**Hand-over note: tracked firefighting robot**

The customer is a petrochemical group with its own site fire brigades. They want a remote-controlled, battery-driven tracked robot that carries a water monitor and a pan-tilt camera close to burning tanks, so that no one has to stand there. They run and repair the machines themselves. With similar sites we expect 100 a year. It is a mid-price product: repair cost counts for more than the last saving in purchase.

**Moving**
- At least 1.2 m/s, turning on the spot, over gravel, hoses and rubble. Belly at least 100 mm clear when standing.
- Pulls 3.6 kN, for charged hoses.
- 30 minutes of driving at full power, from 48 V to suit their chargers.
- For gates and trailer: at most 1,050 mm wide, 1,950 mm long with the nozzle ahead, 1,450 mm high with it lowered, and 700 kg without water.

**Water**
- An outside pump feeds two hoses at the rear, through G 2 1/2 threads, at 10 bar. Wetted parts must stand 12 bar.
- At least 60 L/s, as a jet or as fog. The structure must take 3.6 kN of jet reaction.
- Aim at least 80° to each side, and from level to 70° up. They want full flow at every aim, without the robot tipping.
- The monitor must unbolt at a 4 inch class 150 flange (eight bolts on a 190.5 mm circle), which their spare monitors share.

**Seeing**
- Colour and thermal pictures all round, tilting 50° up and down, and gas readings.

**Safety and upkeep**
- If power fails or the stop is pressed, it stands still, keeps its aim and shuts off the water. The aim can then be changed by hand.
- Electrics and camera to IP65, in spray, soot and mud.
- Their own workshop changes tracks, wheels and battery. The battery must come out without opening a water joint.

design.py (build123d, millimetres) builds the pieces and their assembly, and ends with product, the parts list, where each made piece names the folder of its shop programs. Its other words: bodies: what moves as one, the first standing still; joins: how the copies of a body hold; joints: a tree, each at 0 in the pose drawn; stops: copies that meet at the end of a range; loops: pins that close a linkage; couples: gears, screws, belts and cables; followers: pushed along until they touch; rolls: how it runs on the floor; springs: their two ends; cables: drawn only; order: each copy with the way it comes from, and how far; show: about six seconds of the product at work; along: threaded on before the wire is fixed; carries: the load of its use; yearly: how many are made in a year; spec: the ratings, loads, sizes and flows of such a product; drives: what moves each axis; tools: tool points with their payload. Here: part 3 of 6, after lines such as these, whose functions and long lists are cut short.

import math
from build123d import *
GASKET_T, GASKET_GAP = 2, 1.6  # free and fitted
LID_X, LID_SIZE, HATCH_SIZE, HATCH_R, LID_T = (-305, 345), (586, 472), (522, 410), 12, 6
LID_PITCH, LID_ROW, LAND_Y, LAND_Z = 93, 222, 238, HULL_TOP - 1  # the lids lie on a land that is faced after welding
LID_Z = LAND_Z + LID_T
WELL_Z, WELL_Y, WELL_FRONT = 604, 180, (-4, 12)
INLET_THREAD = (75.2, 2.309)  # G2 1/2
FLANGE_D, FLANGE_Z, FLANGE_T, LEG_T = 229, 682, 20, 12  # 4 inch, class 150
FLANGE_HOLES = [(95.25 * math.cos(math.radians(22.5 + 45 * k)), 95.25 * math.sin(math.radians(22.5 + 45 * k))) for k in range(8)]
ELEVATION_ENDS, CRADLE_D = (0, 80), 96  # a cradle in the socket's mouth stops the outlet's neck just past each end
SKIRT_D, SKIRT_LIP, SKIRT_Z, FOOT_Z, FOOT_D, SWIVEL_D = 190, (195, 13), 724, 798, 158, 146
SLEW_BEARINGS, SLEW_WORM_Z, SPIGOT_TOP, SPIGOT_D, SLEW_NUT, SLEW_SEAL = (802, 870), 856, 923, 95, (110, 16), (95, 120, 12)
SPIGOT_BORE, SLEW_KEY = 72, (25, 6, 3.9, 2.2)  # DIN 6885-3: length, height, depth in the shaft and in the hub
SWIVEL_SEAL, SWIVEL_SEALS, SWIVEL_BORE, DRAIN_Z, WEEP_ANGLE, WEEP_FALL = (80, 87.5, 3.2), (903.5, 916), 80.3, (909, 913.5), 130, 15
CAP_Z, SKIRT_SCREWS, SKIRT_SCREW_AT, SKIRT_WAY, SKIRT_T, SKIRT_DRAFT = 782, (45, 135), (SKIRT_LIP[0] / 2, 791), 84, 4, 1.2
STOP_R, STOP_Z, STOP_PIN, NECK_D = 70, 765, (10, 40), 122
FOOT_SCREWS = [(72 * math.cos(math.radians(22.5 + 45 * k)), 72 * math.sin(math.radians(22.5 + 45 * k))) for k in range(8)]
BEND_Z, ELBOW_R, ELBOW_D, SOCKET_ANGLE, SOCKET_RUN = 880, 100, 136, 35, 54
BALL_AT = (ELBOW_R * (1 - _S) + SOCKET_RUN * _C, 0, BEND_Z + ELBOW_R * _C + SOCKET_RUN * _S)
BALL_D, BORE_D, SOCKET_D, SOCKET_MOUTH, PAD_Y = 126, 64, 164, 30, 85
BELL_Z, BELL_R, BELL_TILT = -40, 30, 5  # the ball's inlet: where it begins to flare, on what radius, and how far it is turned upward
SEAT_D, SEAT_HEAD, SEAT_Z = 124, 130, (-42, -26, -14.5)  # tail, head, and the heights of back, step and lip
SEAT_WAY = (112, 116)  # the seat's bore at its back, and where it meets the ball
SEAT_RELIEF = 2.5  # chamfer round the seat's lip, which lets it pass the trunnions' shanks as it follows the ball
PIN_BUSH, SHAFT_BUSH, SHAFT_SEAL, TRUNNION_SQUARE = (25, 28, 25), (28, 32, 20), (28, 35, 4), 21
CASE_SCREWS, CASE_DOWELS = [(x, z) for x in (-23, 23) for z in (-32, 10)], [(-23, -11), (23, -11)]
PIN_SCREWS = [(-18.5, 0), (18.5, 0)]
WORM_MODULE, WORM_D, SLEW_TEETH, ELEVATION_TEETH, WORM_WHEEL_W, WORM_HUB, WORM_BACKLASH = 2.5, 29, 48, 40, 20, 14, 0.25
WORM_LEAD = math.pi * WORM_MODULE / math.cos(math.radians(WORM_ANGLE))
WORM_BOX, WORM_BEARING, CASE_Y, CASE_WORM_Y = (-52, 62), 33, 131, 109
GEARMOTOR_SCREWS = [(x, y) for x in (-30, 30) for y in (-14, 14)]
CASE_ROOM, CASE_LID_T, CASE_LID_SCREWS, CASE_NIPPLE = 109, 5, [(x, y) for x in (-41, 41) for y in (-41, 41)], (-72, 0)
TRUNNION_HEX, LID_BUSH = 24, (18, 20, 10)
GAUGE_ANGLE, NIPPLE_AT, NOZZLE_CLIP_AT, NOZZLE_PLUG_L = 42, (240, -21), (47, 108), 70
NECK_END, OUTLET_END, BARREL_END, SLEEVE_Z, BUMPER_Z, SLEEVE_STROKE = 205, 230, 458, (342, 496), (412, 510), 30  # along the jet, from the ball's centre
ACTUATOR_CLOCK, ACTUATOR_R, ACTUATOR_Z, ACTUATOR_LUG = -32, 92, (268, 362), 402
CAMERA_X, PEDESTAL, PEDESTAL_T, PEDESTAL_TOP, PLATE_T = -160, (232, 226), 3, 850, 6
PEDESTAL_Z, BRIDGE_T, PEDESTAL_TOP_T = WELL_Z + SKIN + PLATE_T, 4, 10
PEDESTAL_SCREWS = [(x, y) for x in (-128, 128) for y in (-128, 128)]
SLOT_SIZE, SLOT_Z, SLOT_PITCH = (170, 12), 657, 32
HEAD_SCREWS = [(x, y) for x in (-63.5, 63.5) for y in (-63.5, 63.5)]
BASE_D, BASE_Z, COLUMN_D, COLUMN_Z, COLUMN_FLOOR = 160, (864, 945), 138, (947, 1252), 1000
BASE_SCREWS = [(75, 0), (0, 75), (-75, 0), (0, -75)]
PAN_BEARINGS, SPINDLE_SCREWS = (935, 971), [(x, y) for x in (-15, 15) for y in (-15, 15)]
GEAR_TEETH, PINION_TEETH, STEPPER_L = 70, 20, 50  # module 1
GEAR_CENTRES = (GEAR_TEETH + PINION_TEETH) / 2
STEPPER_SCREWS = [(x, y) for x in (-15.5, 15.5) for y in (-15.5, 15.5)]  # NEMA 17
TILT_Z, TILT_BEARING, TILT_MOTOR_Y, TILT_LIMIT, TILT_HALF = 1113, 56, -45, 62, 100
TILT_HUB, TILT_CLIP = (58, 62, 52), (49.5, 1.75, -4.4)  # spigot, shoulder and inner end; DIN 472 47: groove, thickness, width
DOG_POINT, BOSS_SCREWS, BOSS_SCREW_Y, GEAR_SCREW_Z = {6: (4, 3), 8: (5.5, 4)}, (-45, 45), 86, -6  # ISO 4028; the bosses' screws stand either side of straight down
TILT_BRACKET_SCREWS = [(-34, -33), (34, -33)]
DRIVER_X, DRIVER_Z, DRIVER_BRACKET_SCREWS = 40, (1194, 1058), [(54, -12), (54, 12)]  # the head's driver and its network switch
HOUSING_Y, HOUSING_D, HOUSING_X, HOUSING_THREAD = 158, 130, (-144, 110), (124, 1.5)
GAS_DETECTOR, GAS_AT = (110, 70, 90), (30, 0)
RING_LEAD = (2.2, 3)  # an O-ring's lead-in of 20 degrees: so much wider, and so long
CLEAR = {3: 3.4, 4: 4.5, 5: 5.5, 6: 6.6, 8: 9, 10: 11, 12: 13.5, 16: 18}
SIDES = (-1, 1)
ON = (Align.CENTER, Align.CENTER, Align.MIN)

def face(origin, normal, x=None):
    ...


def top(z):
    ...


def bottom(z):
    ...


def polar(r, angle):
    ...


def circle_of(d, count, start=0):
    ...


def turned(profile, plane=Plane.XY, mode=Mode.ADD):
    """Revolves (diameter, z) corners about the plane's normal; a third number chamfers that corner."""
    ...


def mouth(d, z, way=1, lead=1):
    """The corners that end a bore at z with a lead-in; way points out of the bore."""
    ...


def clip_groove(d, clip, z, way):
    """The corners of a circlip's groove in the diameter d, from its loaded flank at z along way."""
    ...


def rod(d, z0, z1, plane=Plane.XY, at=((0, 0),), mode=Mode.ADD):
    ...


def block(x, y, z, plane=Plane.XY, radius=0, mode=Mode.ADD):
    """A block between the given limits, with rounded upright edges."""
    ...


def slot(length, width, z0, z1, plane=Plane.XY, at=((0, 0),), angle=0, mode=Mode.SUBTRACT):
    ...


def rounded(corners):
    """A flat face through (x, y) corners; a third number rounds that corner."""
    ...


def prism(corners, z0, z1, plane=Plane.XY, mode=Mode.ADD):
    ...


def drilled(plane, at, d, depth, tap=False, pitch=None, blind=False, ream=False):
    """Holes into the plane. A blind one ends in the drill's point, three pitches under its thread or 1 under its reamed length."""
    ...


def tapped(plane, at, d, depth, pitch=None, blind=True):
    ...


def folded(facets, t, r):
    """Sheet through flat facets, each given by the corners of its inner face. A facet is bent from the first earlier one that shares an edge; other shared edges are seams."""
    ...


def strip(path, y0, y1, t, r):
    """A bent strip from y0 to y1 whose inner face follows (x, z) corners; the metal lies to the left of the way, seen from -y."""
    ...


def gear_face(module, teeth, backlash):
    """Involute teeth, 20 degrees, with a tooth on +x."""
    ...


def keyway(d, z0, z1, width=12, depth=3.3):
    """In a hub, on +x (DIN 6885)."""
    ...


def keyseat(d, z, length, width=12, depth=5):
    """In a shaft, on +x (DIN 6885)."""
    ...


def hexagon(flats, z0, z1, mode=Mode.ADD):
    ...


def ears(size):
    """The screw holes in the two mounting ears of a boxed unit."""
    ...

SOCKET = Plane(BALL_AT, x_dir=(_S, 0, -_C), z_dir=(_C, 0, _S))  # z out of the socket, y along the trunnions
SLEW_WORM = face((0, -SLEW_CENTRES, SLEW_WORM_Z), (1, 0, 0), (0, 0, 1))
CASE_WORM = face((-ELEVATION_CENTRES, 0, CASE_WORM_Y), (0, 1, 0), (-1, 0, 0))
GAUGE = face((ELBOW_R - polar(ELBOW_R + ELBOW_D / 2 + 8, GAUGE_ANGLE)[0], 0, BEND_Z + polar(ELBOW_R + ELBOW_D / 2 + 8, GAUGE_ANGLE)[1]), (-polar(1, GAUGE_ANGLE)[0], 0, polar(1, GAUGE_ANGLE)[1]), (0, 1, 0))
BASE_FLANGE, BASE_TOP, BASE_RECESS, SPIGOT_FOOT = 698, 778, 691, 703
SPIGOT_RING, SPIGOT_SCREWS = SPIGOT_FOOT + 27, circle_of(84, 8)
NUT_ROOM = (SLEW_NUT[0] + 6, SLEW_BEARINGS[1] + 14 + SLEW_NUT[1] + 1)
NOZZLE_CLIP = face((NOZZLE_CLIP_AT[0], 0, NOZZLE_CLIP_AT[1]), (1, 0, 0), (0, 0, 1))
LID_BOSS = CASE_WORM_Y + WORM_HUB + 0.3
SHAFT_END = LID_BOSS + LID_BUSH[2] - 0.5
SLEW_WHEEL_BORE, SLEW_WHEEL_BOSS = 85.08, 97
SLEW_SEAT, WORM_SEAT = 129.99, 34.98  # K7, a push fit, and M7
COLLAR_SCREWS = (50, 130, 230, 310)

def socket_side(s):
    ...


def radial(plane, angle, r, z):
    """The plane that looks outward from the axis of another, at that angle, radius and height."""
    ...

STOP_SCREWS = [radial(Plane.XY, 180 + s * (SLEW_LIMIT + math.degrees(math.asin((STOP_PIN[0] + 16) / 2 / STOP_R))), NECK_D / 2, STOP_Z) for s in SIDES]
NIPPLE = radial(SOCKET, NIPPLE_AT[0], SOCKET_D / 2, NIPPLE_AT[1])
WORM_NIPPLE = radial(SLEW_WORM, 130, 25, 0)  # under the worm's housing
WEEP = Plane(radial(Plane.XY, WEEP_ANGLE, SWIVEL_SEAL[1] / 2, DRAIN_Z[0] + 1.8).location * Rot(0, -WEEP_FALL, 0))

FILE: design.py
def make_monitor_base():
    """Its neck takes the spigot's bending and carries the slew's two stop screws; eight screws from below hold the spigot against water and torque."""
    low = FLANGE_Z + GASKET_GAP
    with BuildPart() as base:
        turned([(97, low, 0.5), (FLANGE_D, low, 1), (FLANGE_D, BASE_FLANGE, 2), (NECK_D + 12, BASE_FLANGE), (NECK_D, BASE_FLANGE + 6), (NECK_D, BASE_TOP, 2), (SPIGOT_D + RING_LEAD[0], BASE_TOP),
                (SPIGOT_D, BASE_TOP - RING_LEAD[1]), (SPIGOT_D, SPIGOT_FOOT), (SPIGOT_BORE, SPIGOT_FOOT), (SPIGOT_BORE, BASE_RECESS, 1), (97, BASE_RECESS)])
        drilled(top(BASE_FLANGE), FLANGE_HOLES, 19, BASE_FLANGE - low)
        drilled(bottom(BASE_RECESS), SPIGOT_SCREWS, CLEAR[6], SPIGOT_FOOT - BASE_RECESS)
        for plane in STOP_SCREWS:
            tapped(plane, [(0, 0)], 10, 14, blind=False)
    return base.part


def make_slew_spigot():
    """The fixed axle of the slew, and the water's way: two 16017 bearings, the worm wheel's key and an M85 x 2 shaft nut. The swivel's seals run on its nose, which is ground and hard-chromed."""
    d, seat, nut, nose, (wider, long) = SPIGOT_D - 0.05, 85.01, SLEW_BEARINGS[1] + 14, SWIVEL_SEAL[0], RING_LEAD
    groove = [(d, SPIGOT_RING - 2), (SPIGOT_D - 4.8, SPIGOT_RING - 2), (SPIGOT_D - 4.8, SPIGOT_RING + 2), (d, SPIGOT_RING + 2)]
    with BuildPart() as spigot:
        turned([(SPIGOT_BORE, SPIGOT_FOOT, 0.5), (d, SPIGOT_FOOT, 1.5), *groove, (d, SLEW_BEARINGS[0]), (seat, SLEW_BEARINGS[0]), (seat, nut - 2, 0.5), (82, nut - 2), (82, nut + 2), (seat, nut + 2),
                (seat, nut + SLEW_NUT[1], 1.3), (nose, nut + SLEW_NUT[1]), (nose, SPIGOT_TOP - long), (nose - wider, SPIGOT_TOP), (SPIGOT_BORE + 2, SPIGOT_TOP), (SPIGOT_BORE, SPIGOT_TOP - 18)])
        keyseat(85, SLEW_WORM_Z, SLEW_KEY[0], depth=SLEW_KEY[2])
        tapped(bottom(SPIGOT_FOOT), SPIGOT_SCREWS, 6, 15)
    return spigot.part


def make_slew_spacer():
    with BuildPart() as spacer:
        length = SLEW_WORM_Z - WORM_HUB - SLEW_BEARINGS[0] - 14
        turned([(85.5, 0), (96, 0, 0.5), (96, length, 0.5), (85.5, length)])
    return spacer.part


def make_slew_nut():
    """KMK 17, M85 x 2."""
    d, high = SLEW_NUT
    with BuildPart() as nut:
        turned([(85, 0), (98, 0), (d, 3), (d, high - 5), (d - 10, high - 5), (d - 12, high), (85, high)])
        for a in (0, 90, 180, 270):
            block((d / 2 - 3.5, d), (-4, 4), (0, high), Plane.XY.rotated((0, 0, a)), mode=Mode.SUBTRACT)
    return nut.part


def make_slew_cap():
    """Holds the lower bearing in the elbow, and carries the slew's lip seal and its stop pin."""
    bore, seat, width = SLEW_SEAL
    with BuildPart() as cap:
        turned([(seat, CAP_Z, 1), (FOOT_D, CAP_Z, 0.5), (FOOT_D, FOOT_Z, 0.5), (SLEW_SEAT - 0.1, FOOT_Z), (SLEW_SEAT - 0.1, SLEW_BEARINGS[0], 0.6), (118, SLEW_BEARINGS[0]), (118, FOOT_Z + 2),
                (bore + 2, FOOT_Z + 2), (bore + 2, CAP_Z + width + 1), (seat, CAP_Z + width + 1)])
        drilled(bottom(CAP_Z), FOOT_SCREWS, CLEAR[6], FOOT_Z - CAP_Z)
        drilled(bottom(CAP_Z), [(-STOP_R, 0)], STOP_PIN[0], FOOT_Z - CAP_Z, ream=True)
        for a in SKIRT_SCREWS:
            for half in (0, 180):
                tapped(radial(Plane.XY, a + half, FOOT_D / 2, SKIRT_SCREW_AT[1]), [(0, 0)], 4, 8.5)
    return cap.part


def skirt_body():
    (lip, high), slope = SKIRT_LIP, math.tan(math.radians(SKIRT_DRAFT))
    neck, bore = FOOT_Z - high, SKIRT_D - 2 * SKIRT_T
    long, short = 2 * slope * (neck - SKIRT_Z), 2 * slope * high
    turned([(bore, SKIRT_Z), (SKIRT_D, SKIRT_Z), (SKIRT_D + long, neck), (lip - short, neck), (lip, FOOT_Z), (FOOT_D, FOOT_Z), (FOOT_D + short, neck), (bore - long, neck)])
    split(bisect_by=face((0, 0.5, FOOT_Z), (0, 1, slope)))
    extrude(top(FOOT_Z) * Face.make_rect(2 * SKIRT_WAY + 10, 10), high, dir=(0, 0, -1), taper=-SKIRT_DRAFT, mode=Mode.SUBTRACT)


def make_skirt():
    """One of two cast half shells that hide the cable's slack. They go on last, so that the flange's bolts can be reached."""
    with BuildPart() as skirt:
        skirt_body()
        for a in SKIRT_SCREWS:
            drilled(radial(Plane.XY, a, *SKIRT_SCREW_AT), [(0, 0)], CLEAR[4], (SKIRT_LIP[0] - FOOT_D) / 2 + 1)
    return skirt.part


def make_swivel_seal():
    """A PTFE slipper ring, and the O-ring that presses it on the shaft; drawn free."""
    (d, _, width), cord = SWIVEL_SEAL, 2.62
    with BuildPart() as seal:
        turned([(d, 0.3, 0.2), (d + 3.6, 0.3), (d + 3.6, width - 0.3), (d, width - 0.3, 0.2)])
        with Locations((0, 0, width / 2)):
            Torus((d + 3.4 + cord) / 2, cord / 2)
    return seal.part


def wheel_flank(radius, r, z, s):
    """The angle, from the middle of a gap, of a worm wheel's flank at r and z: the farthest that the worm's thread reaches while the two roll on the pitch radius."""
    def reach(angle):
        out, along = polar(r, angle)
        across = radius + WORM_D / 2 - out
        half = WORM_LEAD / 4 + WORM_BACKLASH / 2 - (math.hypot(across, z) - WORM_D / 2) * math.tan(math.radians(20))
        return angle - math.degrees((along - WORM_LEAD * math.atan2(z, across) / math.tau - s * half) / radius)

    return s * max(s * reach(k / 4) for k in range(-100, 101))


def worm_wheel(teeth, bore, boss):
    """Throated, so that each flank bears on the worm along a line; a tooth stands on +x."""
    radius, half, sections = teeth * WORM_LEAD / math.tau, WORM_WHEEL_W / 2, []
    centres, rim = radius + WORM_D / 2, radius + 1.4 * WORM_MODULE
    for z in [(half + 0.2) * k / 3 for k in range(-3, 4)]:
        root = centres - math.sqrt((WORM_D / 2 + 1.25 * WORM_MODULE) ** 2 - z * z)
        right, left = ([(*polar(r, wheel_flank(radius, r, z, s)), z) for r in (root, (root + rim) / 2, rim + 0.2)] for s in SIDES)
        sections.append(Wire([Edge.make_spline(right), Edge.make_line(right[2], left[2]), Edge.make_spline(left[::-1]), Edge.make_line(left[0], right[0])]))
    rod(2 * rim, -half, half)
    Torus(centres, WORM_D / 2 - WORM_MODULE, mode=Mode.SUBTRACT)
    with PolarLocations(0, teeth, 180 / teeth):
        add(Solid.make_loft(sections), mode=Mode.SUBTRACT)
    rod(boss, -WORM_HUB, WORM_HUB)
    turned([(0, -WORM_HUB), (bore + 1, -WORM_HUB), (bore, 0.5 - WORM_HUB), (bore, WORM_HUB - 0.5), (bore + 1, WORM_HUB), (0, WORM_HUB)], mode=Mode.SUBTRACT)


def make_slew_wheel():
    with BuildPart() as gear:
        worm_wheel(SLEW_TEETH, SLEW_WHEEL_BORE, SLEW_WHEEL_BOSS)
        keyway(85, -WORM_HUB, WORM_HUB, depth=SLEW_KEY[3])
    return gear.part


def make_elevation_wheel():
    with BuildPart() as gear:
        worm_wheel(ELEVATION_TEETH, TRUNNION_HEX, 38)
        hexagon(TRUNNION_HEX, -WORM_HUB, WORM_HUB, Mode.SUBTRACT)
    return gear.part


WORM_TIP, WORM_ROOT, WORM_HALF, WORM_NOSE = WORM_D + 2 * WORM_MODULE, WORM_D - 2.5 * WORM_MODULE, 23, 54
WORM_TAILS, KNOB_PIN = (-112, -96), 18  # slew, elevation: the short one keeps its knob out of the camera's sweep
WORM_SEAL, WORM_JOURNAL = -WORM_BEARING - 16.5, 15.01
WORM_GAP = WORM_LEAD / 2 - 2.5 * WORM_MODULE * math.tan(math.radians(20))  # width of the groove's floor


def worm_blank(tail, journal=WORM_JOURNAL):
    """The thread's ends are coned, so that it leaves no feather edge."""
    outer = WORM_BEARING + 11
    turned([(0, tail), (12, tail, 0.8), (12, -outer), (journal, -outer, 0.6), (journal, -WORM_BEARING), (20, -WORM_BEARING), (20, -WORM_HALF), (WORM_TIP, 7 - WORM_HALF), (WORM_TIP, WORM_HALF - 7),
            (20, WORM_HALF), (20, WORM_BEARING), (journal, WORM_BEARING), (journal, WORM_NOSE, 0.6), (0, WORM_NOSE)])


def worm_shaft(tail):
    """Single start, right-handed, with a groove on +x at z = 0; the motor's tang enters its slot."""
    flank = (WORM_TIP + 1 - WORM_ROOT) / 2 * math.tan(math.radians(20))
    section = Plane.XZ * rounded([(WORM_ROOT / 2, -WORM_GAP / 2), (WORM_TIP / 2 + 0.5, -WORM_GAP / 2 - flank), (WORM_TIP / 2 + 0.5, WORM_GAP / 2 + flank), (WORM_ROOT / 2, WORM_GAP / 2)])
    turn = Solid.sweep(section, Edge.make_helix(WORM_LEAD, WORM_LEAD, WORM_D / 2), is_frenet=True)
    worm_blank(tail)
    for k in range(-3, 3):
        add(Pos(0, 0, k * WORM_LEAD) * turn, mode=Mode.SUBTRACT)
    block((-10, 10), (-2.5, 2.5), (WORM_NOSE - 7, WORM_NOSE), mode=Mode.SUBTRACT)
    drilled(face((6, 0, tail + KNOB_PIN), (1, 0, 0)), [(0, 0)], 4, 12)


def make_worm():
    with BuildPart() as worm:
        worm_shaft(WORM_TAILS[0])
    return worm.part


def make_elevation_worm():
    with BuildPart() as worm:
        worm_shaft(WORM_TAILS[1])
    return worm.part


def worm_bore(plane):
    """Seats a 12 x 25 x 5 lip seal and two 7202 bearings, face to face; the motor's spigot holds the near one."""
    outer = WORM_BEARING + 11  # the shims that take up the bearings' play are left out
    turned([(0, -WORM_BOX[1]), (16, -WORM_BOX[1]), (16, WORM_SEAL), (25, WORM_SEAL), (25, -outer, 0.6), (WORM_SEAT, -outer), *mouth(WORM_SEAT, WORM_BOX[1])], plane, Mode.SUBTRACT)
    tapped(plane.offset(WORM_BOX[1]), GEARMOTOR_SCREWS, 5, 8)


def make_gearmotor_case():
    with BuildPart() as case:
        block((-36, 36), (-26, 26), (WORM_BOX[1], WORM_BOX[1] + 6), radius=6)
        rod(54, WORM_BOX[1] + 6, 205)
        fillet(case.edges().sort_by(Axis.Z)[-1], 18)
        turned([(55, 124), (52.6, 125), (55, 126)], mode=Mode.SUBTRACT)  # seam of the can
        turned([(25, WORM_BEARING + 11), (34.9, WORM_BEARING + 11, 0.5), (34.9, WORM_BOX[1]), (25, WORM_BOX[1])])
        turned([(0, WORM_BOX[1]), (12.1, WORM_BOX[1]), (12.1, 76), (30, 76), (30, 100), (0, 100)], mode=Mode.SUBTRACT)
        rod(CLEAR[5], WORM_BOX[1], WORM_BOX[1] + 6, at=GEARMOTOR_SCREWS, mode=Mode.SUBTRACT)
    return case.part


def make_gearmotor_shaft():
    with BuildPart() as shaft:
        turned([(0, WORM_NOSE + 0.5), (12, WORM_NOSE + 0.5), (12, 76.2), (29.8, 76.2), (29.8, 99.8), (0, 99.8)])
        block((-5, 5), (-2.47, 2.47), (WORM_NOSE - 6, WORM_NOSE + 0.5))
    return shaft.part


def make_hand_knob():
    """z runs from the worm's tail."""
    with BuildPart() as knob:
        turned([(12, 28), (24, 28), (24, 6), (60, -2), (60, -14, 4), (0, -14), (0, -1), (12, -1)])
        rod(22, -14, 6, at=circle_of(70, 5), mode=Mode.SUBTRACT)
        rod(4, -12, 12, face((0, 0, KNOB_PIN), (1, 0, 0)), mode=Mode.SUBTRACT)
    return knob.part


def bend_of(d):
    """A length of the elbow's bend, solid."""
    return Solid.revolve(Face(Wire.make_circle(d / 2, top(BEND_Z))), 90 - SOCKET_ANGLE, Axis((ELBOW_R, 0, BEND_Z), (0, 1, 0)))


def drafted(corners, deep, plane):
    """A boss of a casting, which widens by 2 degrees from its face toward the parting."""
    extrude(plane * rounded(corners), deep, dir=-plane.z_dir, taper=-2)


WORM_BOSS = [(0, WORM_BOX[0] - 1), (42, WORM_BOX[0]), (50, WORM_BOX[0] + 4), (50, WORM_BOX[1] - 10), (0, WORM_BOX[1] - 10)]
MOTOR_PAD = ((-50, 50), (-28, 50))  # what is milled flat round the worm's axis


def elbow_body(stock=0):
    """The outside of the elbow, parted on y = 0; stock is left on the faces that are machined."""
    turned([(0, FOOT_Z - 2 * stock), (FOOT_D, FOOT_Z - 2 * stock), (FOOT_D, FOOT_Z + 18), (SWIVEL_D, FOOT_Z + 25), (SWIVEL_D, 887), (151, 890), (151, 895), (SWIVEL_D + 1, 898),
            (151, 901), (151, 906), (140, 911), (0, 916)])
    add(bend_of(ELBOW_D))
    turned([(0, -SOCKET_RUN - 4), (ELBOW_D - 6, -SOCKET_RUN - 4), (SOCKET_D, -30), (SOCKET_D, SOCKET_MOUTH + 2 * stock), (0, SOCKET_MOUTH + 2 * stock)], SOCKET)
    drafted([(x, z, 8) for x, z in ((-32, 4 - SOCKET_MOUTH), (32, 4 - SOCKET_MOUTH), (32, 42), (-32, 42))], 32 + stock, socket_side(1).offset(stock))
    fillet(edges(Select.NEW), 2)
    turned([(0, -16), (47, -16), (46 - 0.06 * stock, stock), (0, stock)], socket_side(-1))
    fillet(edges(Select.NEW), 2)
    side = face(SLEW_WORM.origin, (0, -1, 0))
    with BuildPart(mode=Mode.PRIVATE) as boss:
        turned(WORM_BOSS, SLEW_WORM)
        drafted([(z, d / 2) for d, z in WORM_BOSS[:-1]] + [(z, -d / 2) for d, z in WORM_BOSS[-2:0:-1]], 46, side)
    add(boss.part)
    fillet(edges(Select.NEW), 4)
    drafted([(WORM_BOX[1] - 14, -37, 4), (WORM_BOX[1] + 2, -37), (WORM_BOX[1] + 2, 37), (WORM_BOX[1] - 14, 37, 4)], 70, side.offset(26))
    turned([(0, -14), (26, -14), (24, 0), (0, 0)], GAUGE)
    fillet(edges(Select.NEW), 3)

def elbow_room():
    """The cored passage between the swivel and the socket."""
    with BuildPart(mode=Mode.PRIVATE) as room:
        add(bend_of(ELBOW_D - 18))
        turned([(0, -SOCKET_RUN - 4), (ELBOW_D - 24, -SOCKET_RUN - 2), (ELBOW_D - 24, 0), (0, 0)], SOCKET)
        turned([(0, BEND_Z - 1), (200, BEND_Z - 1), (200, SPIGOT_TOP + 6), (0, SPIGOT_TOP)], mode=Mode.SUBTRACT)
    return room.part


def make_elbow():
    """Swivel housing, bend and ball socket in one casting. What passes the swivel's upper seal drains to the open air by a groove and a weep hole; the lower seal keeps it from the gears."""
    shoulder, step, (wider, long) = SLEW_BEARINGS[1] + 14, SEAT_Z[1] - 1, RING_LEAD
    with BuildPart() as elbow:
        elbow_body()
        add(elbow_room(), mode=Mode.SUBTRACT)
        turned([*mouth(SLEW_SEAT, FOOT_Z, -1)[::-1], (SLEW_SEAT, shoulder), (NUT_ROOM[0], shoulder), NUT_ROOM, (SWIVEL_BORE, NUT_ROOM[1], 0.5), (SWIVEL_BORE, SPIGOT_TOP + 4), (0, SPIGOT_TOP + 4)],
               mode=Mode.SUBTRACT)
        for ends in (DRAIN_Z, *[(z, z + SWIVEL_SEAL[2]) for z in SWIVEL_SEALS]):
            rod(SWIVEL_SEAL[1], *ends, mode=Mode.SUBTRACT)
        drilled(WEEP.offset(34), [(0, 0)], 4, 35)
        turned([(0, SEAT_Z[0]), (SEAT_D, SEAT_Z[0]), (SEAT_D, step - long), (SEAT_D + wider, step), (SEAT_HEAD, step), *mouth(SEAT_HEAD, SOCKET_MOUTH)], SOCKET, Mode.SUBTRACT)
        for plane in CRADLES:
            rod(CRADLE_D, 0, SOCKET_D / 2, plane, mode=Mode.SUBTRACT)
        block(*MOTOR_PAD, (WORM_BOX[1], 160), SLEW_WORM, 10, Mode.SUBTRACT)
        worm_bore(SLEW_WORM)
        for s, (_, seat, _) in zip(SIDES, (PIN_BUSH, SHAFT_BUSH)):
            turned([(0, -24), (seat, -24), *mouth(seat, 0, lead=0.6)], socket_side(s), Mode.SUBTRACT)
        tapped(bottom(FOOT_Z), FOOT_SCREWS, 6, 12)
        tapped(socket_side(1), [(x, -z) for x, z in CASE_SCREWS], 6, 10)
        drilled(socket_side(1), [(x, -z) for x, z in CASE_DOWELS], 6, 10.5, blind=True, ream=True)
        tapped(socket_side(-1), PIN_SCREWS, 4, 8)
        tapped(GAUGE, [(0, 0)], 10, 19, 1, blind=False)
        tapped(NIPPLE, [(0, 0)], 6, 17.5, blind=False)
        tapped(WORM_NIPPLE, [(0, 0)], 6, 8.5, blind=False)
        for a in COLLAR_SCREWS:
            tapped(radial(SOCKET, a, SOCKET_D / 2, -4), [(0, 0)], 4, 7)
    return elbow.part


def make_ball_seat():
    """A plain ring, as wide inside as the elbow's passage, which leaves the ball's inlet open at every elevation.
    Its O-ring seals on a tail only a little wider than the band that bears on the ball, so the water presses it on lightly."""
    (low, step, high), (back, front), tail, head = SEAT_Z, SEAT_WAY, SEAT_D - 0.2, SEAT_HEAD - 0.3
    with BuildPart() as seat:
        turned([(back, low), (tail, low, 0.8), (tail, low + 4), (SEAT_D - 4.8, low + 4), (SEAT_D - 4.8, low + 8), (tail, low + 8), (tail, step), (head, step, 0.5), (head, high, SEAT_RELIEF),
                (front, high), (front, step)])
        Sphere(BALL_D / 2 + 0.03, mode=Mode.SUBTRACT)
    return seat.part


def make_collar():
    """Shroud over the socket's mouth, dished at 45 degrees each way, clear of the outlet at its stops."""
    with BuildPart() as collar:
        turned([(SOCKET_D + 0.6, -14), (SOCKET_D + 12, -14, 2), (SOCKET_D + 14, SOCKET_MOUTH - 8), (SOCKET_D + 4, SOCKET_MOUTH + 4), (BALL_D + 6, SOCKET_MOUTH + 4), (BALL_D + 6, SOCKET_MOUTH + 0.5), (SOCKET_D + 0.6, SOCKET_MOUTH + 0.5)])
        for s in SIDES:
            rod(92, 40, 150, Plane.XY.rotated((0, s * 45, 0)), mode=Mode.SUBTRACT)
        block((-35, 35), (70, 100), (-14, SOCKET_MOUTH - 1), mode=Mode.SUBTRACT)
        block((-70, 70), (PAD_Y - 0.5, 100), (-14, SOCKET_MOUTH + 4), mode=Mode.SUBTRACT)
        slot(84, 52, 70, 100, face((0, 0, -16), (0, -1, 0)), angle=90)
        for a in COLLAR_SCREWS:
            rod(CLEAR[4], -8, 0, radial(Plane.XY, a, SOCKET_D / 2 + 4, -4), mode=Mode.SUBTRACT)
            rod(9, 0, 6, radial(Plane.XY, a, SOCKET_D / 2 + 4, -4), mode=Mode.SUBTRACT)
    return collar.part


SQUARE_END, TRUNNION_END, BALL_BACK, NECK_R = 63, 36, -56, 37
BALL_PAST, NECK_FILLET = 48, 3  # degrees past the ball's equator at which it blends into the neck
NECK_GROOVE = (NECK_END + RING_LEAD[1], NECK_END + RING_LEAD[1] + 4)  # the thread's relief holds the barrel's O-ring
NECK_ROOT = Vector(polar(BALL_D / 2 + NECK_FILLET, BALL_PAST)) - Vector(NECK_FILLET, 0)
NECK_CONE = (55, NECK_END - 11)
NECK_TAPER = math.degrees(math.atan2(NECK_ROOT.X - NECK_R, NECK_CONE[1] - NECK_CONE[0]))
ELEVATION_STOPS = [end + s * NECK_TAPER for s, end in zip(SIDES, ELEVATION_ENDS)]  # there the neck's flank lies along the cradle
CRADLE_RISE = CRADLE_D / 2 - Vector(NECK_ROOT.X, NECK_CONE[0]).rotate(Axis.Z, -NECK_TAPER).X
CRADLES = [Plane(Pos(BALL_AT) * Rot(0, 90 - end, 0) * Pos(s * CRADLE_RISE, 0)) for s, end in zip(SIDES, ELEVATION_ENDS)]


def outlet_body(stock=0):
    """Ball, neck and spigot, with a rib along each side; stock is left on the ball and the spigot."""
    r, d = BALL_D / 2 + stock, INLET_THREAD[0] + 2 * stock
    with BuildSketch(Plane.XZ) as half:
        with BuildLine():
            ball = ThreePointArc((math.sqrt(r * r - (BALL_BACK - stock) ** 2), BALL_BACK - stock), (r, 0), polar(r, BALL_PAST))
            neck = Line(ball @ 1, NECK_ROOT + Vector(0, NECK_FILLET)) if stock else RadiusArc(ball @ 1, NECK_ROOT, NECK_FILLET)
            Polyline(neck @ 1, (NECK_ROOT.X, NECK_CONE[0]), (NECK_R, NECK_CONE[1]), (40, NECK_END - 4), (40, NECK_END), (d / 2, NECK_END + stock / 10), (d / 2, OUTLET_END + stock), (0, OUTLET_END + 2 * stock), (0, BALL_BACK - 2 * stock), ball @ 0)
        make_face()
        fillet(half.vertices().sort_by_distance((NECK_R, NECK_CONE[1]))[0], 5)
    revolve(half.sketch, Axis.Z)
    prism([(-44, 62), (-NECK_R - 4, NECK_END - 20), (NECK_R + 4, NECK_END - 20), (44, 62)], -3, 3, Plane.YZ)
    fillet(edges(Select.NEW), 2)
    turned([(0, -11), (17, -11), (13, 0), (0, 0)], NOZZLE_CLIP)


def square(flats):
    return rounded([(*corner, 3.2) for corner in circle_of(flats * math.sqrt(2), 4, 45)])


def outlet_way(end):
    """The cored passage: straight from the ball's centre to that z, and turned upward behind the centre, where it opens in a bell mouth."""
    mitre, inlet, r = Plane.XY.rotated((0, BELL_TILT / 2, 0)), Plane.XY.rotated((0, BELL_TILT, 0)), BORE_D / 2
    with BuildPart(mode=Mode.PRIVATE) as bell:
        with BuildSketch(Plane((0, 0, 0), x_dir=inlet.x_dir, z_dir=(0, -1, 0))) as half:
            with BuildLine():
                flare = CenterArc((r + BELL_R, BELL_Z), BELL_R, 180, 45)
                Polyline(flare @ 1, (0, (flare @ 1).Y), (0, 5), (r, 5), flare @ 0)
            make_face()
        revolve(half.sketch, Axis((0, 0, 0), inlet.z_dir))
        split(bisect_by=mitre, keep=Keep.BOTTOM)
    with BuildPart(mode=Mode.PRIVATE) as way:
        turned([(0, -5), (BORE_D, -5), (BORE_D, end), (0, end + 2)])
        split(bisect_by=mitre)
        add(bell.part)
    return way.part


def make_outlet():
    """Along z, from the ball's centre; the trunnions lie along y, and +x is the underside."""
    d, (low, high) = INLET_THREAD[0], NECK_GROOVE
    with BuildPart() as outlet:
        outlet_body()
        add(outlet_way(OUTLET_END), mode=Mode.SUBTRACT)
        turned([(d - 3.4, low), (d, low), (d, high), (d - 3.4, high)], mode=Mode.SUBTRACT)
        extrude(Plane.ZX.offset(TRUNNION_END) * square(TRUNNION_SQUARE), BALL_D / 2, dir=(0, 1, 0), mode=Mode.SUBTRACT)
        rod(PIN_BUSH[1], TRUNNION_END, 70, Plane.XZ, mode=Mode.SUBTRACT)
        tapped(NOZZLE_CLIP, [(0, 0)], 4, 8)
    return outlet.part


def make_trunnion_pin():
    """z runs outward from the socket's side."""
    (bore, seat, _), tip, shoulder = PIN_BUSH, TRUNNION_END + 0.5 - PAD_Y, SQUARE_END - PAD_Y
    with BuildPart() as pin:
        turned([(0, tip), (bore - 0.04, tip, 1), (bore - 0.04, shoulder), (seat - 0.02, shoulder, 0.5), (seat - 0.02, 0), (45, 0), (45, 4, 1), (24, 4), (20, 8), (0, 8)])
        drilled(top(4), PIN_SCREWS, CLEAR[4], 4)
    return pin.part


def make_trunnion_shaft():
    """z runs from the ball's centre. Its square drives the ball, its hexagon takes the worm wheel, and its end runs in the gear case's lid."""
    low, high, d = CASE_WORM_Y - WORM_HUB, CASE_WORM_Y + WORM_HUB, SHAFT_BUSH[0] - 0.04
    with BuildPart() as shaft:
        turned([(0, SQUARE_END), (d, SQUARE_END), (d, low), (LID_BUSH[0] - 0.03, low), (LID_BUSH[0] - 0.03, SHAFT_END, 0.8), (0, SHAFT_END)])
        hexagon(TRUNNION_HEX - 0.05, low, high)
        extrude(top(TRUNNION_END) * square(TRUNNION_SQUARE - 0.05), SQUARE_END - TRUNNION_END, dir=(0, 0, 1))
    return shaft.part


def case_outline():
    half = WORM_BOX[1]
    with BuildSketch() as outline:
        Circle(half)
        add(rounded([(0, -half), (0, half), (-106, half, 5), (-106, -half, 5)]))
    return outline.sketch.face()


def make_gear_case():
    """z runs from the ball's centre, along the trunnions. Two dowels place it on the elbow and take the worm's thrust; a lip seal in its floor keeps the water out."""
    bore, seat, width = SHAFT_SEAL
    with BuildPart() as case:
        extrude(top(PAD_Y) * case_outline(), CASE_Y - PAD_Y, dir=(0, 0, 1))
        turned([(0, PAD_Y), (bore + 1, PAD_Y), (bore + 1, PAD_Y + 6 - width), (seat, PAD_Y + 6 - width), (seat, PAD_Y + 6, 0.5), (CASE_ROOM, PAD_Y + 6), *mouth(CASE_ROOM, CASE_Y, lead=0.5)], mode=Mode.SUBTRACT)
        worm_bore(CASE_WORM)
        drilled(top(PAD_Y + 6), [(z, x) for x, z in CASE_SCREWS], CLEAR[6], 6)
        drilled(top(PAD_Y + 6), [(z, x) for x, z in CASE_DOWELS], 6, 6, ream=True)
        tapped(top(CASE_Y), CASE_LID_SCREWS, 4, 9)
        tapped(top(CASE_Y), [CASE_NIPPLE], 6, 9, blind=False)
    return case.part


def make_gear_case_lid():
    """Its boss holds the worm wheel on the shaft, and carries the shaft's outer bush."""
    (_, seat, length), rim, outer = LID_BUSH, 2 * WORM_BOX[1], CASE_Y + CASE_LID_T
    with BuildPart() as lid:
        turned([(seat - 0.03, LID_BOSS, 0.4), (34, LID_BOSS, 0.5), (34, CASE_Y - 3), (CASE_ROOM - 0.1, CASE_Y - 3, 0.6), (CASE_ROOM - 0.1, CASE_Y), (rim, CASE_Y), (rim, outer, 1), (0, outer),
                (0, LID_BOSS + length), (seat - 0.03, LID_BOSS + length)])
        drilled(top(outer), CASE_LID_SCREWS, CLEAR[4], CASE_LID_T)
    return lid.part


def make_gauge():
    with BuildPart() as gauge:
        turned([(0, -8), (10, -8), (10, 0), (14, 0), (14, 14), (40, 16), (42, 36, 1.5), (36, 36), (36, 34), (0, 34)])
    return gauge.part


def make_nozzle_plug():
    """M12 plug and socket, mated; the clip holds the boot at z = 0."""
    with BuildPart() as plug:
        turned([(0, -8), (8, -8), (8, 8), (13, 12), (13, 22), (15, 22, 0.5), (15, 32), (13, 33), (15, 34), (15, 44, 0.5), (13, 44), (13, 58), (8, NOZZLE_PLUG_L), (0, NOZZLE_PLUG_L)])
    return plug.part


# ---- Nozzle: z runs along the jet, from the ball's centre
BARREL_BORE, SPIDER_Z, SPIDER_BORE, SPIDER_T, SPIDER_NOSE, STEM_D, SPIDER_WINDOWS = 86, BARREL_END - 70, 78, 22, 20, 20, (0, 120, 240)
SPIDER_THREAD, SPIDER_THREAD_L, STEM_BORE = (84, 1.5), 13, 10.2
SPIDER_SEAT = SPIDER_Z + SPIDER_T
ACTUATOR = Plane.XY.rotated((0, 0, ACTUATOR_CLOCK))
ACTUATOR_SCREWS = (234, 248)


def spider_window(angle):
    """Between two vanes, 4 thick."""
    apex, (x, y) = 2 / math.sin(math.radians(60)), polar(60, 60)
    with BuildSketch() as window:
        Circle(SPIDER_BORE / 2)
        Circle(STEM_D / 2, mode=Mode.SUBTRACT)
        Polygon((apex, 0), (apex + x, y), (70, 0), (apex + x, -y), align=None, mode=Mode.INTERSECT)
        fillet(window.vertices(), 4.5)
    return window.sketch.face().rotate(Axis.Z, angle)


def make_spider():
    """Three vanes that carry the baffle against the water's pressure, and straighten the flow; they leave 4060 mm2 open. It is screwed in from the front, by a fork in its windows."""
    d, long, land = SPIDER_THREAD[0], SPIDER_THREAD_L, BARREL_BORE - 0.1
    with BuildPart() as spider:
        turned([(0, -SPIDER_NOSE), (4, -SPIDER_NOSE), (STEM_D - 0.4, 0), (d, 0, 1), (d, long), (d - 2.2, long), (d - 2.2, long + 3), (land, long + 3, 0.5), (land, SPIDER_T, 0.5), (0, SPIDER_T)])
        for a in SPIDER_WINDOWS:
            extrude(spider_window(a), SPIDER_T, dir=(0, 0, 1), mode=Mode.SUBTRACT)
        tapped(top(SPIDER_T), [(0, 0)], 10, 21)
    return spider.part


def make_stem():
    """The baffle's screw passes through it into the spider; its length sets the nozzle's gap."""
    with BuildPart() as stem:
        turned([(STEM_BORE, SPIDER_SEAT), (STEM_D, SPIDER_SEAT, 0.5), (STEM_D, BARREL_END - 12, 0.5), (STEM_BORE, BARREL_END - 12)])
    return stem.part


def make_baffle():
    with BuildPart() as baffle:
        turned([(10.5, BARREL_END - 12), (20, BARREL_END - 12), (80, BARREL_END + 8), (80, BARREL_END + 14, 1), (10.5, BARREL_END + 14)])
    return baffle.part


def make_barrel():
    """It screws on to the outlet's shoulder. Its bore widens gently to the spider, so that the gap at the baffle is the narrowest place in the waterway."""
    d, (wider, long), inner = INLET_THREAD[0], RING_LEAD, SPIDER_Z + SPIDER_THREAD_L + 2
    with BuildPart() as barrel:
        turned([(d, NECK_GROOVE[1]), (d + 0.4, NECK_GROOVE[1]), (d + 0.4, NECK_END + long), (d + 0.4 + wider, NECK_END), (86, NECK_END), (108, NECK_END + 18), (108, 257, 1.5), (104, 257), (104, 276, 1), (100, 276),
                (100, BARREL_END - 24), (95.4, BARREL_END - 24), (95.4, BARREL_END - 20), (100, BARREL_END - 20), (100, BARREL_END, 1.5), (BARREL_BORE, BARREL_END, 1),
                (BARREL_BORE, inner), (SPIDER_THREAD[0], inner), (SPIDER_THREAD[0], SPIDER_Z), (SPIDER_BORE, SPIDER_Z), (BORE_D + 1, OUTLET_END + 16), (BORE_D + 1, OUTLET_END + 1), (d, OUTLET_END + 1)])
        for z in ACTUATOR_SCREWS:
            tapped(radial(ACTUATOR, 0, 54, z), [(0, 0)], 6, 9.5)
    return barrel.part


def make_sleeve():
    """Forward it gathers the water to a jet; drawn back it lets the baffle's cone fan it out on the bumper's teeth."""
    with BuildPart() as sleeve:
        turned([(100.15, SLEEVE_Z[0], 1), (116, SLEEVE_Z[0], 2), (116, SLEEVE_Z[0] + 26), (122, SLEEVE_Z[0] + 30), (122, BUMPER_Z[0]), (118, BUMPER_Z[0]), (118, SLEEVE_Z[1], 1), (112, SLEEVE_Z[1]), (100.15, SLEEVE_Z[1] - 6)])
        tapped(radial(ACTUATOR, 0, 61, ACTUATOR_LUG), [(0, 0)], 6, 11.2, blind=False)
    return sleeve.part


def make_bumper():
    """Ribbed rubber ring with a crown of fog teeth."""
    low, high = BUMPER_Z
    with BuildPart() as bumper:
        turned([(118, low), (134, low), (144, high - 38), (166, high - 30), (166, high - 12, 2), (124, high - 12), (118, high - 14)])
        for k in range(12):
            prism([(64, low + 6), (72, low + 6), (76, low + 14), (81, high - 28), (64, high - 28)], -6, 6, Plane.XZ.rotated((0, 0, 30 * k + 5)))
        with PolarLocations(72, 30), Locations((0, 0, high - 12)):
            Box(16, 7, 12, align=ON)
    return bumper.part


def make_actuator_case():
    """x points away from the jet's axis."""
    with BuildPart() as case:
        block((63, 124), (-38, 38), ACTUATOR_Z, radius=12)
        for z, way in zip(ACTUATOR_Z, SIDES):  # end covers, each with its seam and four screws
            block((62, 125), (-39, 39), sorted((z - way * 7, z - way * 8)), mode=Mode.SUBTRACT)
            block((64, 123), (-37, 37), sorted((z - way * 7, z - way * 8)), radius=11)
            rod(7, *sorted((z, z + way * 2.5)), at=[(x, y) for x in (73, 114) for y in (-28, 28)])
        block((48, 66), (-12, 12), (ACTUATOR_SCREWS[0] - 8, ACTUATOR_Z[0] + 4))
        rod(108, 200, 300, mode=Mode.SUBTRACT)
        rod(26, ACTUATOR_Z[0] - 10, ACTUATOR_Z[0], at=[(ACTUATOR_R + 10, 0)])
        turned([(0, 300), (24.1, 300), (24.1, 350), (16.1, 350), (16.1, ACTUATOR_Z[1]), (0, ACTUATOR_Z[1])], face((ACTUATOR_R, 0, 0), (0, 0, 1)), Mode.SUBTRACT)
        rod(CLEAR[6], 40, 70, Plane.YZ, [(0, z) for z in ACTUATOR_SCREWS], Mode.SUBTRACT)
    return case.part


def make_actuator_rod():
    with BuildPart() as shaft:
        turned([(0, 300 + SLEEVE_STROKE), (24, 300 + SLEEVE_STROKE), (24, 350), (16, 350), (16, ACTUATOR_LUG), (0, ACTUATOR_LUG)], face((ACTUATOR_R, 0, 0), (0, 0, 1)))
        rod(18, 61, 103, Plane.YZ, [(0, ACTUATOR_LUG)])
        rod(CLEAR[6], 61, 103, Plane.YZ, [(0, ACTUATOR_LUG)], Mode.SUBTRACT)
    return shaft.part


# ================================================================ Pedestal and camera: the origin is on the floor, under the pan axis
PEDESTAL_WAY, PEDESTAL_SEAM = (-60, 70), PEDESTAL[0] / 2 - 24
BRIDGE_X = LID_X[0] + 140 - CAMERA_X


def make_pedestal_bridge():
    """Spans the water pipe under the deck; its feet share eight of the rear lid's screws. x runs across the robot."""
    leg, foot = 192, LID_Z + BRIDGE_T
    with BuildPart() as bridge:
        strip([(-238, LID_Z), (-leg, LID_Z), (-leg, WELL_Z - BRIDGE_T), (leg, WELL_Z - BRIDGE_T), (leg, LID_Z), (238, LID_Z)], -BRIDGE_X - 156, -BRIDGE_X + 156, BRIDGE_T, 4)
        rod(7, LID_Z, foot, at=[(s * LID_ROW, CAMERA_X - LID_X[0] - k * LID_PITCH) for s in SIDES for k in range(4)], mode=Mode.SUBTRACT)
        rod(60, WELL_Z - BRIDGE_T, WELL_Z, at=[(PEDESTAL_WAY[1], -PEDESTAL_WAY[0])], mode=Mode.SUBTRACT)
        rod(CLEAR[8], WELL_Z - BRIDGE_T, WELL_Z, at=PEDESTAL_SCREWS, mode=Mode.SUBTRACT)
    return bridge.part


def make_pedestal_foot():
    with BuildPart() as foot:
        block((-141, 141), (-141, 141), (0, PLATE_T), radius=12)
        rod(CLEAR[8], 0, PLATE_T, at=PEDESTAL_SCREWS, mode=Mode.SUBTRACT)
        rod(60, 0, PLATE_T, at=[PEDESTAL_WAY], mode=Mode.SUBTRACT)
        tapped(top(PLATE_T), [(GAS_AT[0] + x, GAS_AT[1] + y) for y, x in ears(GAS_DETECTOR)], 5, PLATE_T, blind=False)
    return foot.part


def pedestal_wall(s):
    """One side and one end of the pedestal, from seam to seam."""
    (x, y), (low, high) = (s * (v / 2 - PEDESTAL_T) for v in PEDESTAL), (PEDESTAL_Z, PEDESTAL_TOP - PEDESTAL_TOP_T)
    path = [(-s * PEDESTAL_SEAM, -y), (x, -y), (x, y), (s * PEDESTAL_SEAM, y)]
    folded([[(*a, low), (*b, low), (*b, high), (*a, high)] for a, b in zip(path, path[1:])], PEDESTAL_T, 8)
    slot(*SLOT_SIZE, -120, 120, Plane.XZ, [(0, SLOT_Z + k * SLOT_PITCH) for k in range(2)])


def make_pedestal_shell():
    with BuildPart() as shell:
        pedestal_wall(1)
        slot(*SLOT_SIZE, 100, 120, Plane.YZ, [(0, SLOT_Z + k * SLOT_PITCH) for k in range(4)])
    return shell.part


def make_pedestal_back():
    with BuildPart() as back:
        pedestal_wall(-1)
    return back.part


def make_pedestal_top():
    with BuildPart() as plate:
        block((-PEDESTAL[0] / 2 + 1.5, PEDESTAL[0] / 2 - 1.5), (-PEDESTAL[1] / 2 + 1.5, PEDESTAL[1] / 2 - 1.5), (-PEDESTAL_TOP_T, 0), radius=9.5)
        rod(164, -PEDESTAL_TOP_T, 0, mode=Mode.SUBTRACT)
        tapped(top(0), HEAD_SCREWS, 8, PEDESTAL_TOP_T, blind=False)
    return plate.part


SLIP_RING_SCREWS, HOME_R, HOME_ANGLE = [(0, -16), (0, 16)], 28, 60  # the last two about a gear's axis, from its pinion
HOME_SWITCH, HOME_MARK = polar(HOME_R, HOME_ANGLE), polar(HOME_R, HOME_ANGLE - 180 / GEAR_TEETH)
SWITCH_ENDS = (-4, STEPPER_L + 3.2)  # its face stands 0.8 from the steel screw head that marks the gear's zero


def make_head_plate():
    with BuildPart() as plate:
        turned([(12, PEDESTAL_TOP), (200, PEDESTAL_TOP, 0.8), (200, BASE_Z[0] - 4, 1.5), (139.9, BASE_Z[0] - 4), (139.9, BASE_Z[0], 0.8), (12, BASE_Z[0])])
        drilled(top(BASE_Z[0] - 4), HEAD_SCREWS, CLEAR[8], 10)
        drilled(top(BASE_Z[0] - 4), BASE_SCREWS, CLEAR[5], 10)
        drilled(top(BASE_Z[0]), [(GEAR_CENTRES + x, y) for x, y in STEPPER_SCREWS], CLEAR[3], 14)
        tapped(top(BASE_Z[0]), SLIP_RING_SCREWS, 3, 7)
        tapped(top(BASE_Z[0]), [HOME_SWITCH], 8, 14, 1, blind=False)
    return plate.part


def make_pan_base():
    """Two 6005 bearings in its neck, under a 30 x 47 x 7 lip seal; the column's rim hangs round its shoulder without touching."""
    low, high, (first, second) = BASE_Z[0] - 4, BASE_Z[1], PAN_BEARINGS
    with BuildPart() as base:
        turned([(140, low, 0.6), (BASE_D, low, 0.8), (BASE_D, high, 3), (127, high), (127, high + 13, 1), (62, high + 13), (62, second + 21, 1),
                (47, second + 21, 0.6), (47, second), (40, second), (40, first + 12), (47, first + 12), (47, first, 0.6), (140, first)])
        tapped(bottom(low), BASE_SCREWS, 5, 10)
    return base.part


SPINDLE_CLIP = PAN_BEARINGS[0] - 25.3  # DIN 471, under the gear
GEAR_Z = STEPPER_L + 9  # from a stepper's foot
BOSS_BORE, BOSS_Y = 25.03, (TILT_BEARING + 12.1, HOUSING_Y - 54)


def dog_hole(d, angle, z, wall):
    """Reamed through one wall of a 25 mm hollow shaft, for a set screw's dog point."""
    drilled(radial(Plane.XY, angle, 12.5, z), [(0, 0)], DOG_POINT[d][0], wall + 1, ream=True)


def make_pan_spindle():
    seat = PAN_BEARINGS[1] + 12
    with BuildPart() as spindle:
        turned([(14, SPINDLE_CLIP - 3), (25, SPINDLE_CLIP - 3, 0.8), (25, SPINDLE_CLIP), (23.9, SPINDLE_CLIP), (23.9, SPINDLE_CLIP + 1.3), (25, SPINDLE_CLIP + 1.3),
                (25, seat), (30, seat, 0.6), (30, COLUMN_FLOOR - 7), (56, COLUMN_FLOOR - 7, 0.5), (56, COLUMN_FLOOR), (19.95, COLUMN_FLOOR), (19.95, COLUMN_FLOOR + 5, 0.5), (14, COLUMN_FLOOR + 5)])
        tapped(top(COLUMN_FLOOR), SPINDLE_SCREWS, 5, 7, blind=False)
        dog_hole(6, 180 + 180 / GEAR_TEETH, BASE_Z[0] + GEAR_Z + GEAR_SCREW_Z, 5.5)
    return spindle.part


def make_head_gear():
    """The teeth lie from z = 0 to 8; the set screw in the hub below them stands with its dog point in the shaft."""
    with BuildPart() as gear:
        extrude(gear_face(1, GEAR_TEETH, 0.08), 8, dir=(0, 0, 1))
        turned([(0, -12), (40, -12, 0.6), (40, 8), (31, 8), (31, 12), (0, 12)])
        turned([(0, -12), (25.83, -12), (25.03, -11.6), (25.03, 11.6), (25.83, 12), (0, 12)], mode=Mode.SUBTRACT)
        tapped(top(8), [HOME_MARK], 5, 8, blind=False)
        tapped(radial(Plane.XY, 180, 20, GEAR_SCREW_Z), [(0, 0)], 6, 8.5, blind=False)
    return gear.part


def make_pinion():
    with BuildPart() as pinion:
        extrude(gear_face(1, PINION_TEETH, 0.08), 8, dir=(0, 0, 1))
        rod(16, -7, 0)
        rod(8, -7, 8, mode=Mode.SUBTRACT)
        tapped(face((8, 0, -3.5), (1, 0, 0)), [(0, 0)], 3, 4.6, blind=False)
    return pinion.part


def make_stepper_case():
    with BuildPart() as case:
        block((-21, 21), (-21, 21), (0, 24), radius=5)
        rod(36, 24, STEPPER_L)
        turned([(0, 32), (20, 32), (20, 42), (8.1, 42), (8.1, STEPPER_L), (0, STEPPER_L)], mode=Mode.SUBTRACT)
        tapped(bottom(0), STEPPER_SCREWS, 3, 8)
    return case.part


def make_stepper_shaft():
    with BuildPart() as shaft:
        turned([(0, 32.1), (19.9, 32.1), (19.9, 41.9), (7.98, 41.9), (7.98, STEPPER_L + 17, 0.4), (0, STEPPER_L + 17)])
        block((3.5, 5), (-5, 5), (STEPPER_L + 2, STEPPER_L + 17), mode=Mode.SUBTRACT)
    return shaft.part


def make_slip_ring_stator():
    with BuildPart() as stator:
        slot(40, 22, 0, 3, angle=90, mode=Mode.ADD)
        rod(22, 3, 38)
        turned([(0, 20), (17, 20), (17, 34), (14, 34), (14, 38), (0, 38)], mode=Mode.SUBTRACT)
        rod(CLEAR[3], 0, 3, at=SLIP_RING_SCREWS, mode=Mode.SUBTRACT)
    return stator.part


def make_slip_ring_rotor():
    with BuildPart() as rotor:
        turned([(0, 20.1), (16.9, 20.1), (16.9, 33.9), (13.9, 33.9), (13.9, 56, 0.5), (0, 56)])
    return rotor.part


def make_home_switch():
    with BuildPart() as switch:
        turned([(0, SWITCH_ENDS[0]), (8, SWITCH_ENDS[0]), (8, SWITCH_ENDS[1], 0.5), (0, SWITCH_ENDS[1])])
    return switch.part


CAP_GROOVE, CAP_DEPTH = (RING_LEAD[1], RING_LEAD[1] + 3), 17  # from a screw cap's shoulder
SEAL_LAND, SEAT_DEPTH = CAP_GROOVE[1] + 0.5, CAP_DEPTH + 2


def cap_seat(d, z, way):
    """A tube's mouth at z, from there inward: a lead-in and a land for the cap's O-ring, then the thread."""
    wider, long = RING_LEAD
    return [(d + 0.4 + wider, z), (d + 0.4, z + way * long), (d + 0.4, z + way * SEAL_LAND), (d, z + way * SEAL_LAND), (d, z + way * SEAT_DEPTH)]


def make_column():
    low, high = COLUMN_Z
    with BuildPart() as column:
        turned([(130, low, 0.8), (COLUMN_D, low, 0.8), (COLUMN_D, high), *cap_seat(132, high, -1), (130, high - SEAT_DEPTH)])
        rod(TILT_HUB[0] + 0.1, -80, 80, face((0, 0, TILT_Z), (0, 1, 0)), mode=Mode.SUBTRACT)
    return column.part


def make_column_floor():
    with BuildPart() as floor:
        turned([(20, 0, 0.5), (129.8, 0, 0.5), (129.8, 10, 0.5), (20, 10, 0.5)])
        drilled(top(10), SPINDLE_SCREWS, CLEAR[5], 10)
        tapped(top(10), TILT_BRACKET_SCREWS + DRIVER_BRACKET_SCREWS, 5, 10, blind=False)
    return floor.part


def screw_cap(d, thread, high, bore):
    """A screw cap: the thread points to -z, and its relief is the O-ring's groove, which lies behind the tube's lead-in."""
    near, far = CAP_GROOVE
    return [(bore, -CAP_DEPTH), (thread, -CAP_DEPTH, 1), (thread, -far), (thread - 2.6, -far), (thread - 2.6, -near), (thread, -near), (thread, 0), (d, 0), (d, high, 2)]


DRIVER_SCREWS = [(-32, 0), (32, 0)]


def make_column_cap():
    with BuildPart() as cap:
        turned([*screw_cap(COLUMN_D, 132, 10, 118), (0, 10), (0, -2), (118, -2)])
    return cap.part


def make_head_unit(high):
    with BuildPart() as unit:
        block((-38, 38), (-26, 26), (0, 3), radius=3)
        block((-26, 26), (-26, 26), (3, high))
        rod(CLEAR[3], 0, 3, at=DRIVER_SCREWS, mode=Mode.SUBTRACT)
    return unit.part


def driver_face(z):
    return face((DRIVER_X, 0, z), (-1, 0, 0), (0, 0, 1))


def make_driver_bracket():
    """Stands on the column's floor, so that the cap turns without any lead."""
    floor = COLUMN_FLOOR + 10
    with BuildPart() as bracket:
        strip([(DRIVER_X + 20, floor + 3), (DRIVER_X + 3, floor + 3), (DRIVER_X + 3, DRIVER_Z[0] + 39)], -20, 20, 3, 3)
        drilled(top(floor + 3), DRIVER_BRACKET_SCREWS, CLEAR[5], 3)
        for z in DRIVER_Z:
            tapped(driver_face(z), DRIVER_SCREWS, 3, 3, blind=False)
    return bracket.part


def make_tilt_hub():
    """z runs from the pan axis; a 6005 bearing against a circlip, and a 30 x 47 x 7 lip seal. Its shoulder squares it on the column, and both hubs are bored in one pass after welding."""
    (spigot, d, inner), shoulder = TILT_HUB, COLUMN_D / 2
    with BuildPart() as hub:
        turned([(47, inner), (spigot, inner, 0.8), (spigot, shoulder), (d, shoulder), (d, TILT_BEARING + 21, 1.5), (47, TILT_BEARING + 21, 0.6), *clip_groove(47, TILT_CLIP, TILT_BEARING, -1)])
    return hub.part


TILT_STOP = face((12.5, 0, TILT_MOTOR_Y - 1.5), (1, 0, 0))


def make_tilt_shaft():
    with BuildPart() as shaft:
        turned([(15, -TILT_HALF), (25, -TILT_HALF, 0.8), (25, TILT_HALF, 0.8), (15, TILT_HALF)])
        tapped(TILT_STOP, [(0, 0)], 5, 5.5, blind=False)
        drilled(face((12.5, 0, -8), (1, 0, 0)), [(0, 0)], 12, 9)
        dog_hole(6, 180 / GEAR_TEETH, TILT_MOTOR_Y + GEAR_Z + GEAR_SCREW_Z, 5)
        for s in SIDES:
            for a in BOSS_SCREWS:
                dog_hole(8, 180 + a, s * BOSS_SCREW_Y, 5)
    return shaft.part

def make_tilt_bracket():
    """Its two horns stop the tilt: the head of a screw in the shaft meets them."""
    floor, axis = COLUMN_FLOOR + 10, TILT_Z - GEAR_CENTRES
    outer, inner = (Vector(along, -8.5 / 2).rotate(Axis.Z, 90 - TILT_LIMIT) for along in (24, 13.5))
    horn = [(41, outer.Y), (outer.X, outer.Y), (inner.X, inner.Y), (inner.X, -14)]
    crown = [(s * x, TILT_MOTOR_Y, TILT_Z + z) for s in (1, -1) for x, z in horn[::s]]
    with BuildPart() as bracket:
        heel = [(-41, TILT_MOTOR_Y, floor + 3), (41, TILT_MOTOR_Y, floor + 3)]
        folded([[*heel, *crown], [*heel, (41, -22, floor + 3), (-41, -22, floor + 3)]], 3, 3)
        rod(CLEAR[3], 40, 50, Plane.XZ, [(x, axis + z) for x, z in STEPPER_SCREWS], Mode.SUBTRACT)
        drilled(top(floor + 3), TILT_BRACKET_SCREWS, CLEAR[5], 3)
        tapped(face((-HOME_SWITCH[1], TILT_MOTOR_Y, TILT_Z - HOME_SWITCH[0]), (0, 1, 0)), [(0, 0)], 8, 3, 1, blind=False)
    return bracket.part


def make_housing_boss():
    """z runs from the pan axis. Two dog-point screws clock it and keep it on the shaft, with its nose 0.1 from the bearing's inner ring. It is bored and drilled after welding."""
    nose, end = BOSS_Y
    with BuildPart() as boss:
        turned([(BOSS_BORE, nose, 0.4), (30, nose, 0.6), (30, TILT_BEARING + 23), (50, TILT_BEARING + 23, 1), (50, end, 0.6), (BOSS_BORE, end)])
        for a in BOSS_SCREWS:
            tapped(radial(Plane.XY, a, 25, BOSS_SCREW_Y), [(0, 0)], 8, 13.5, blind=False)
    return boss.part
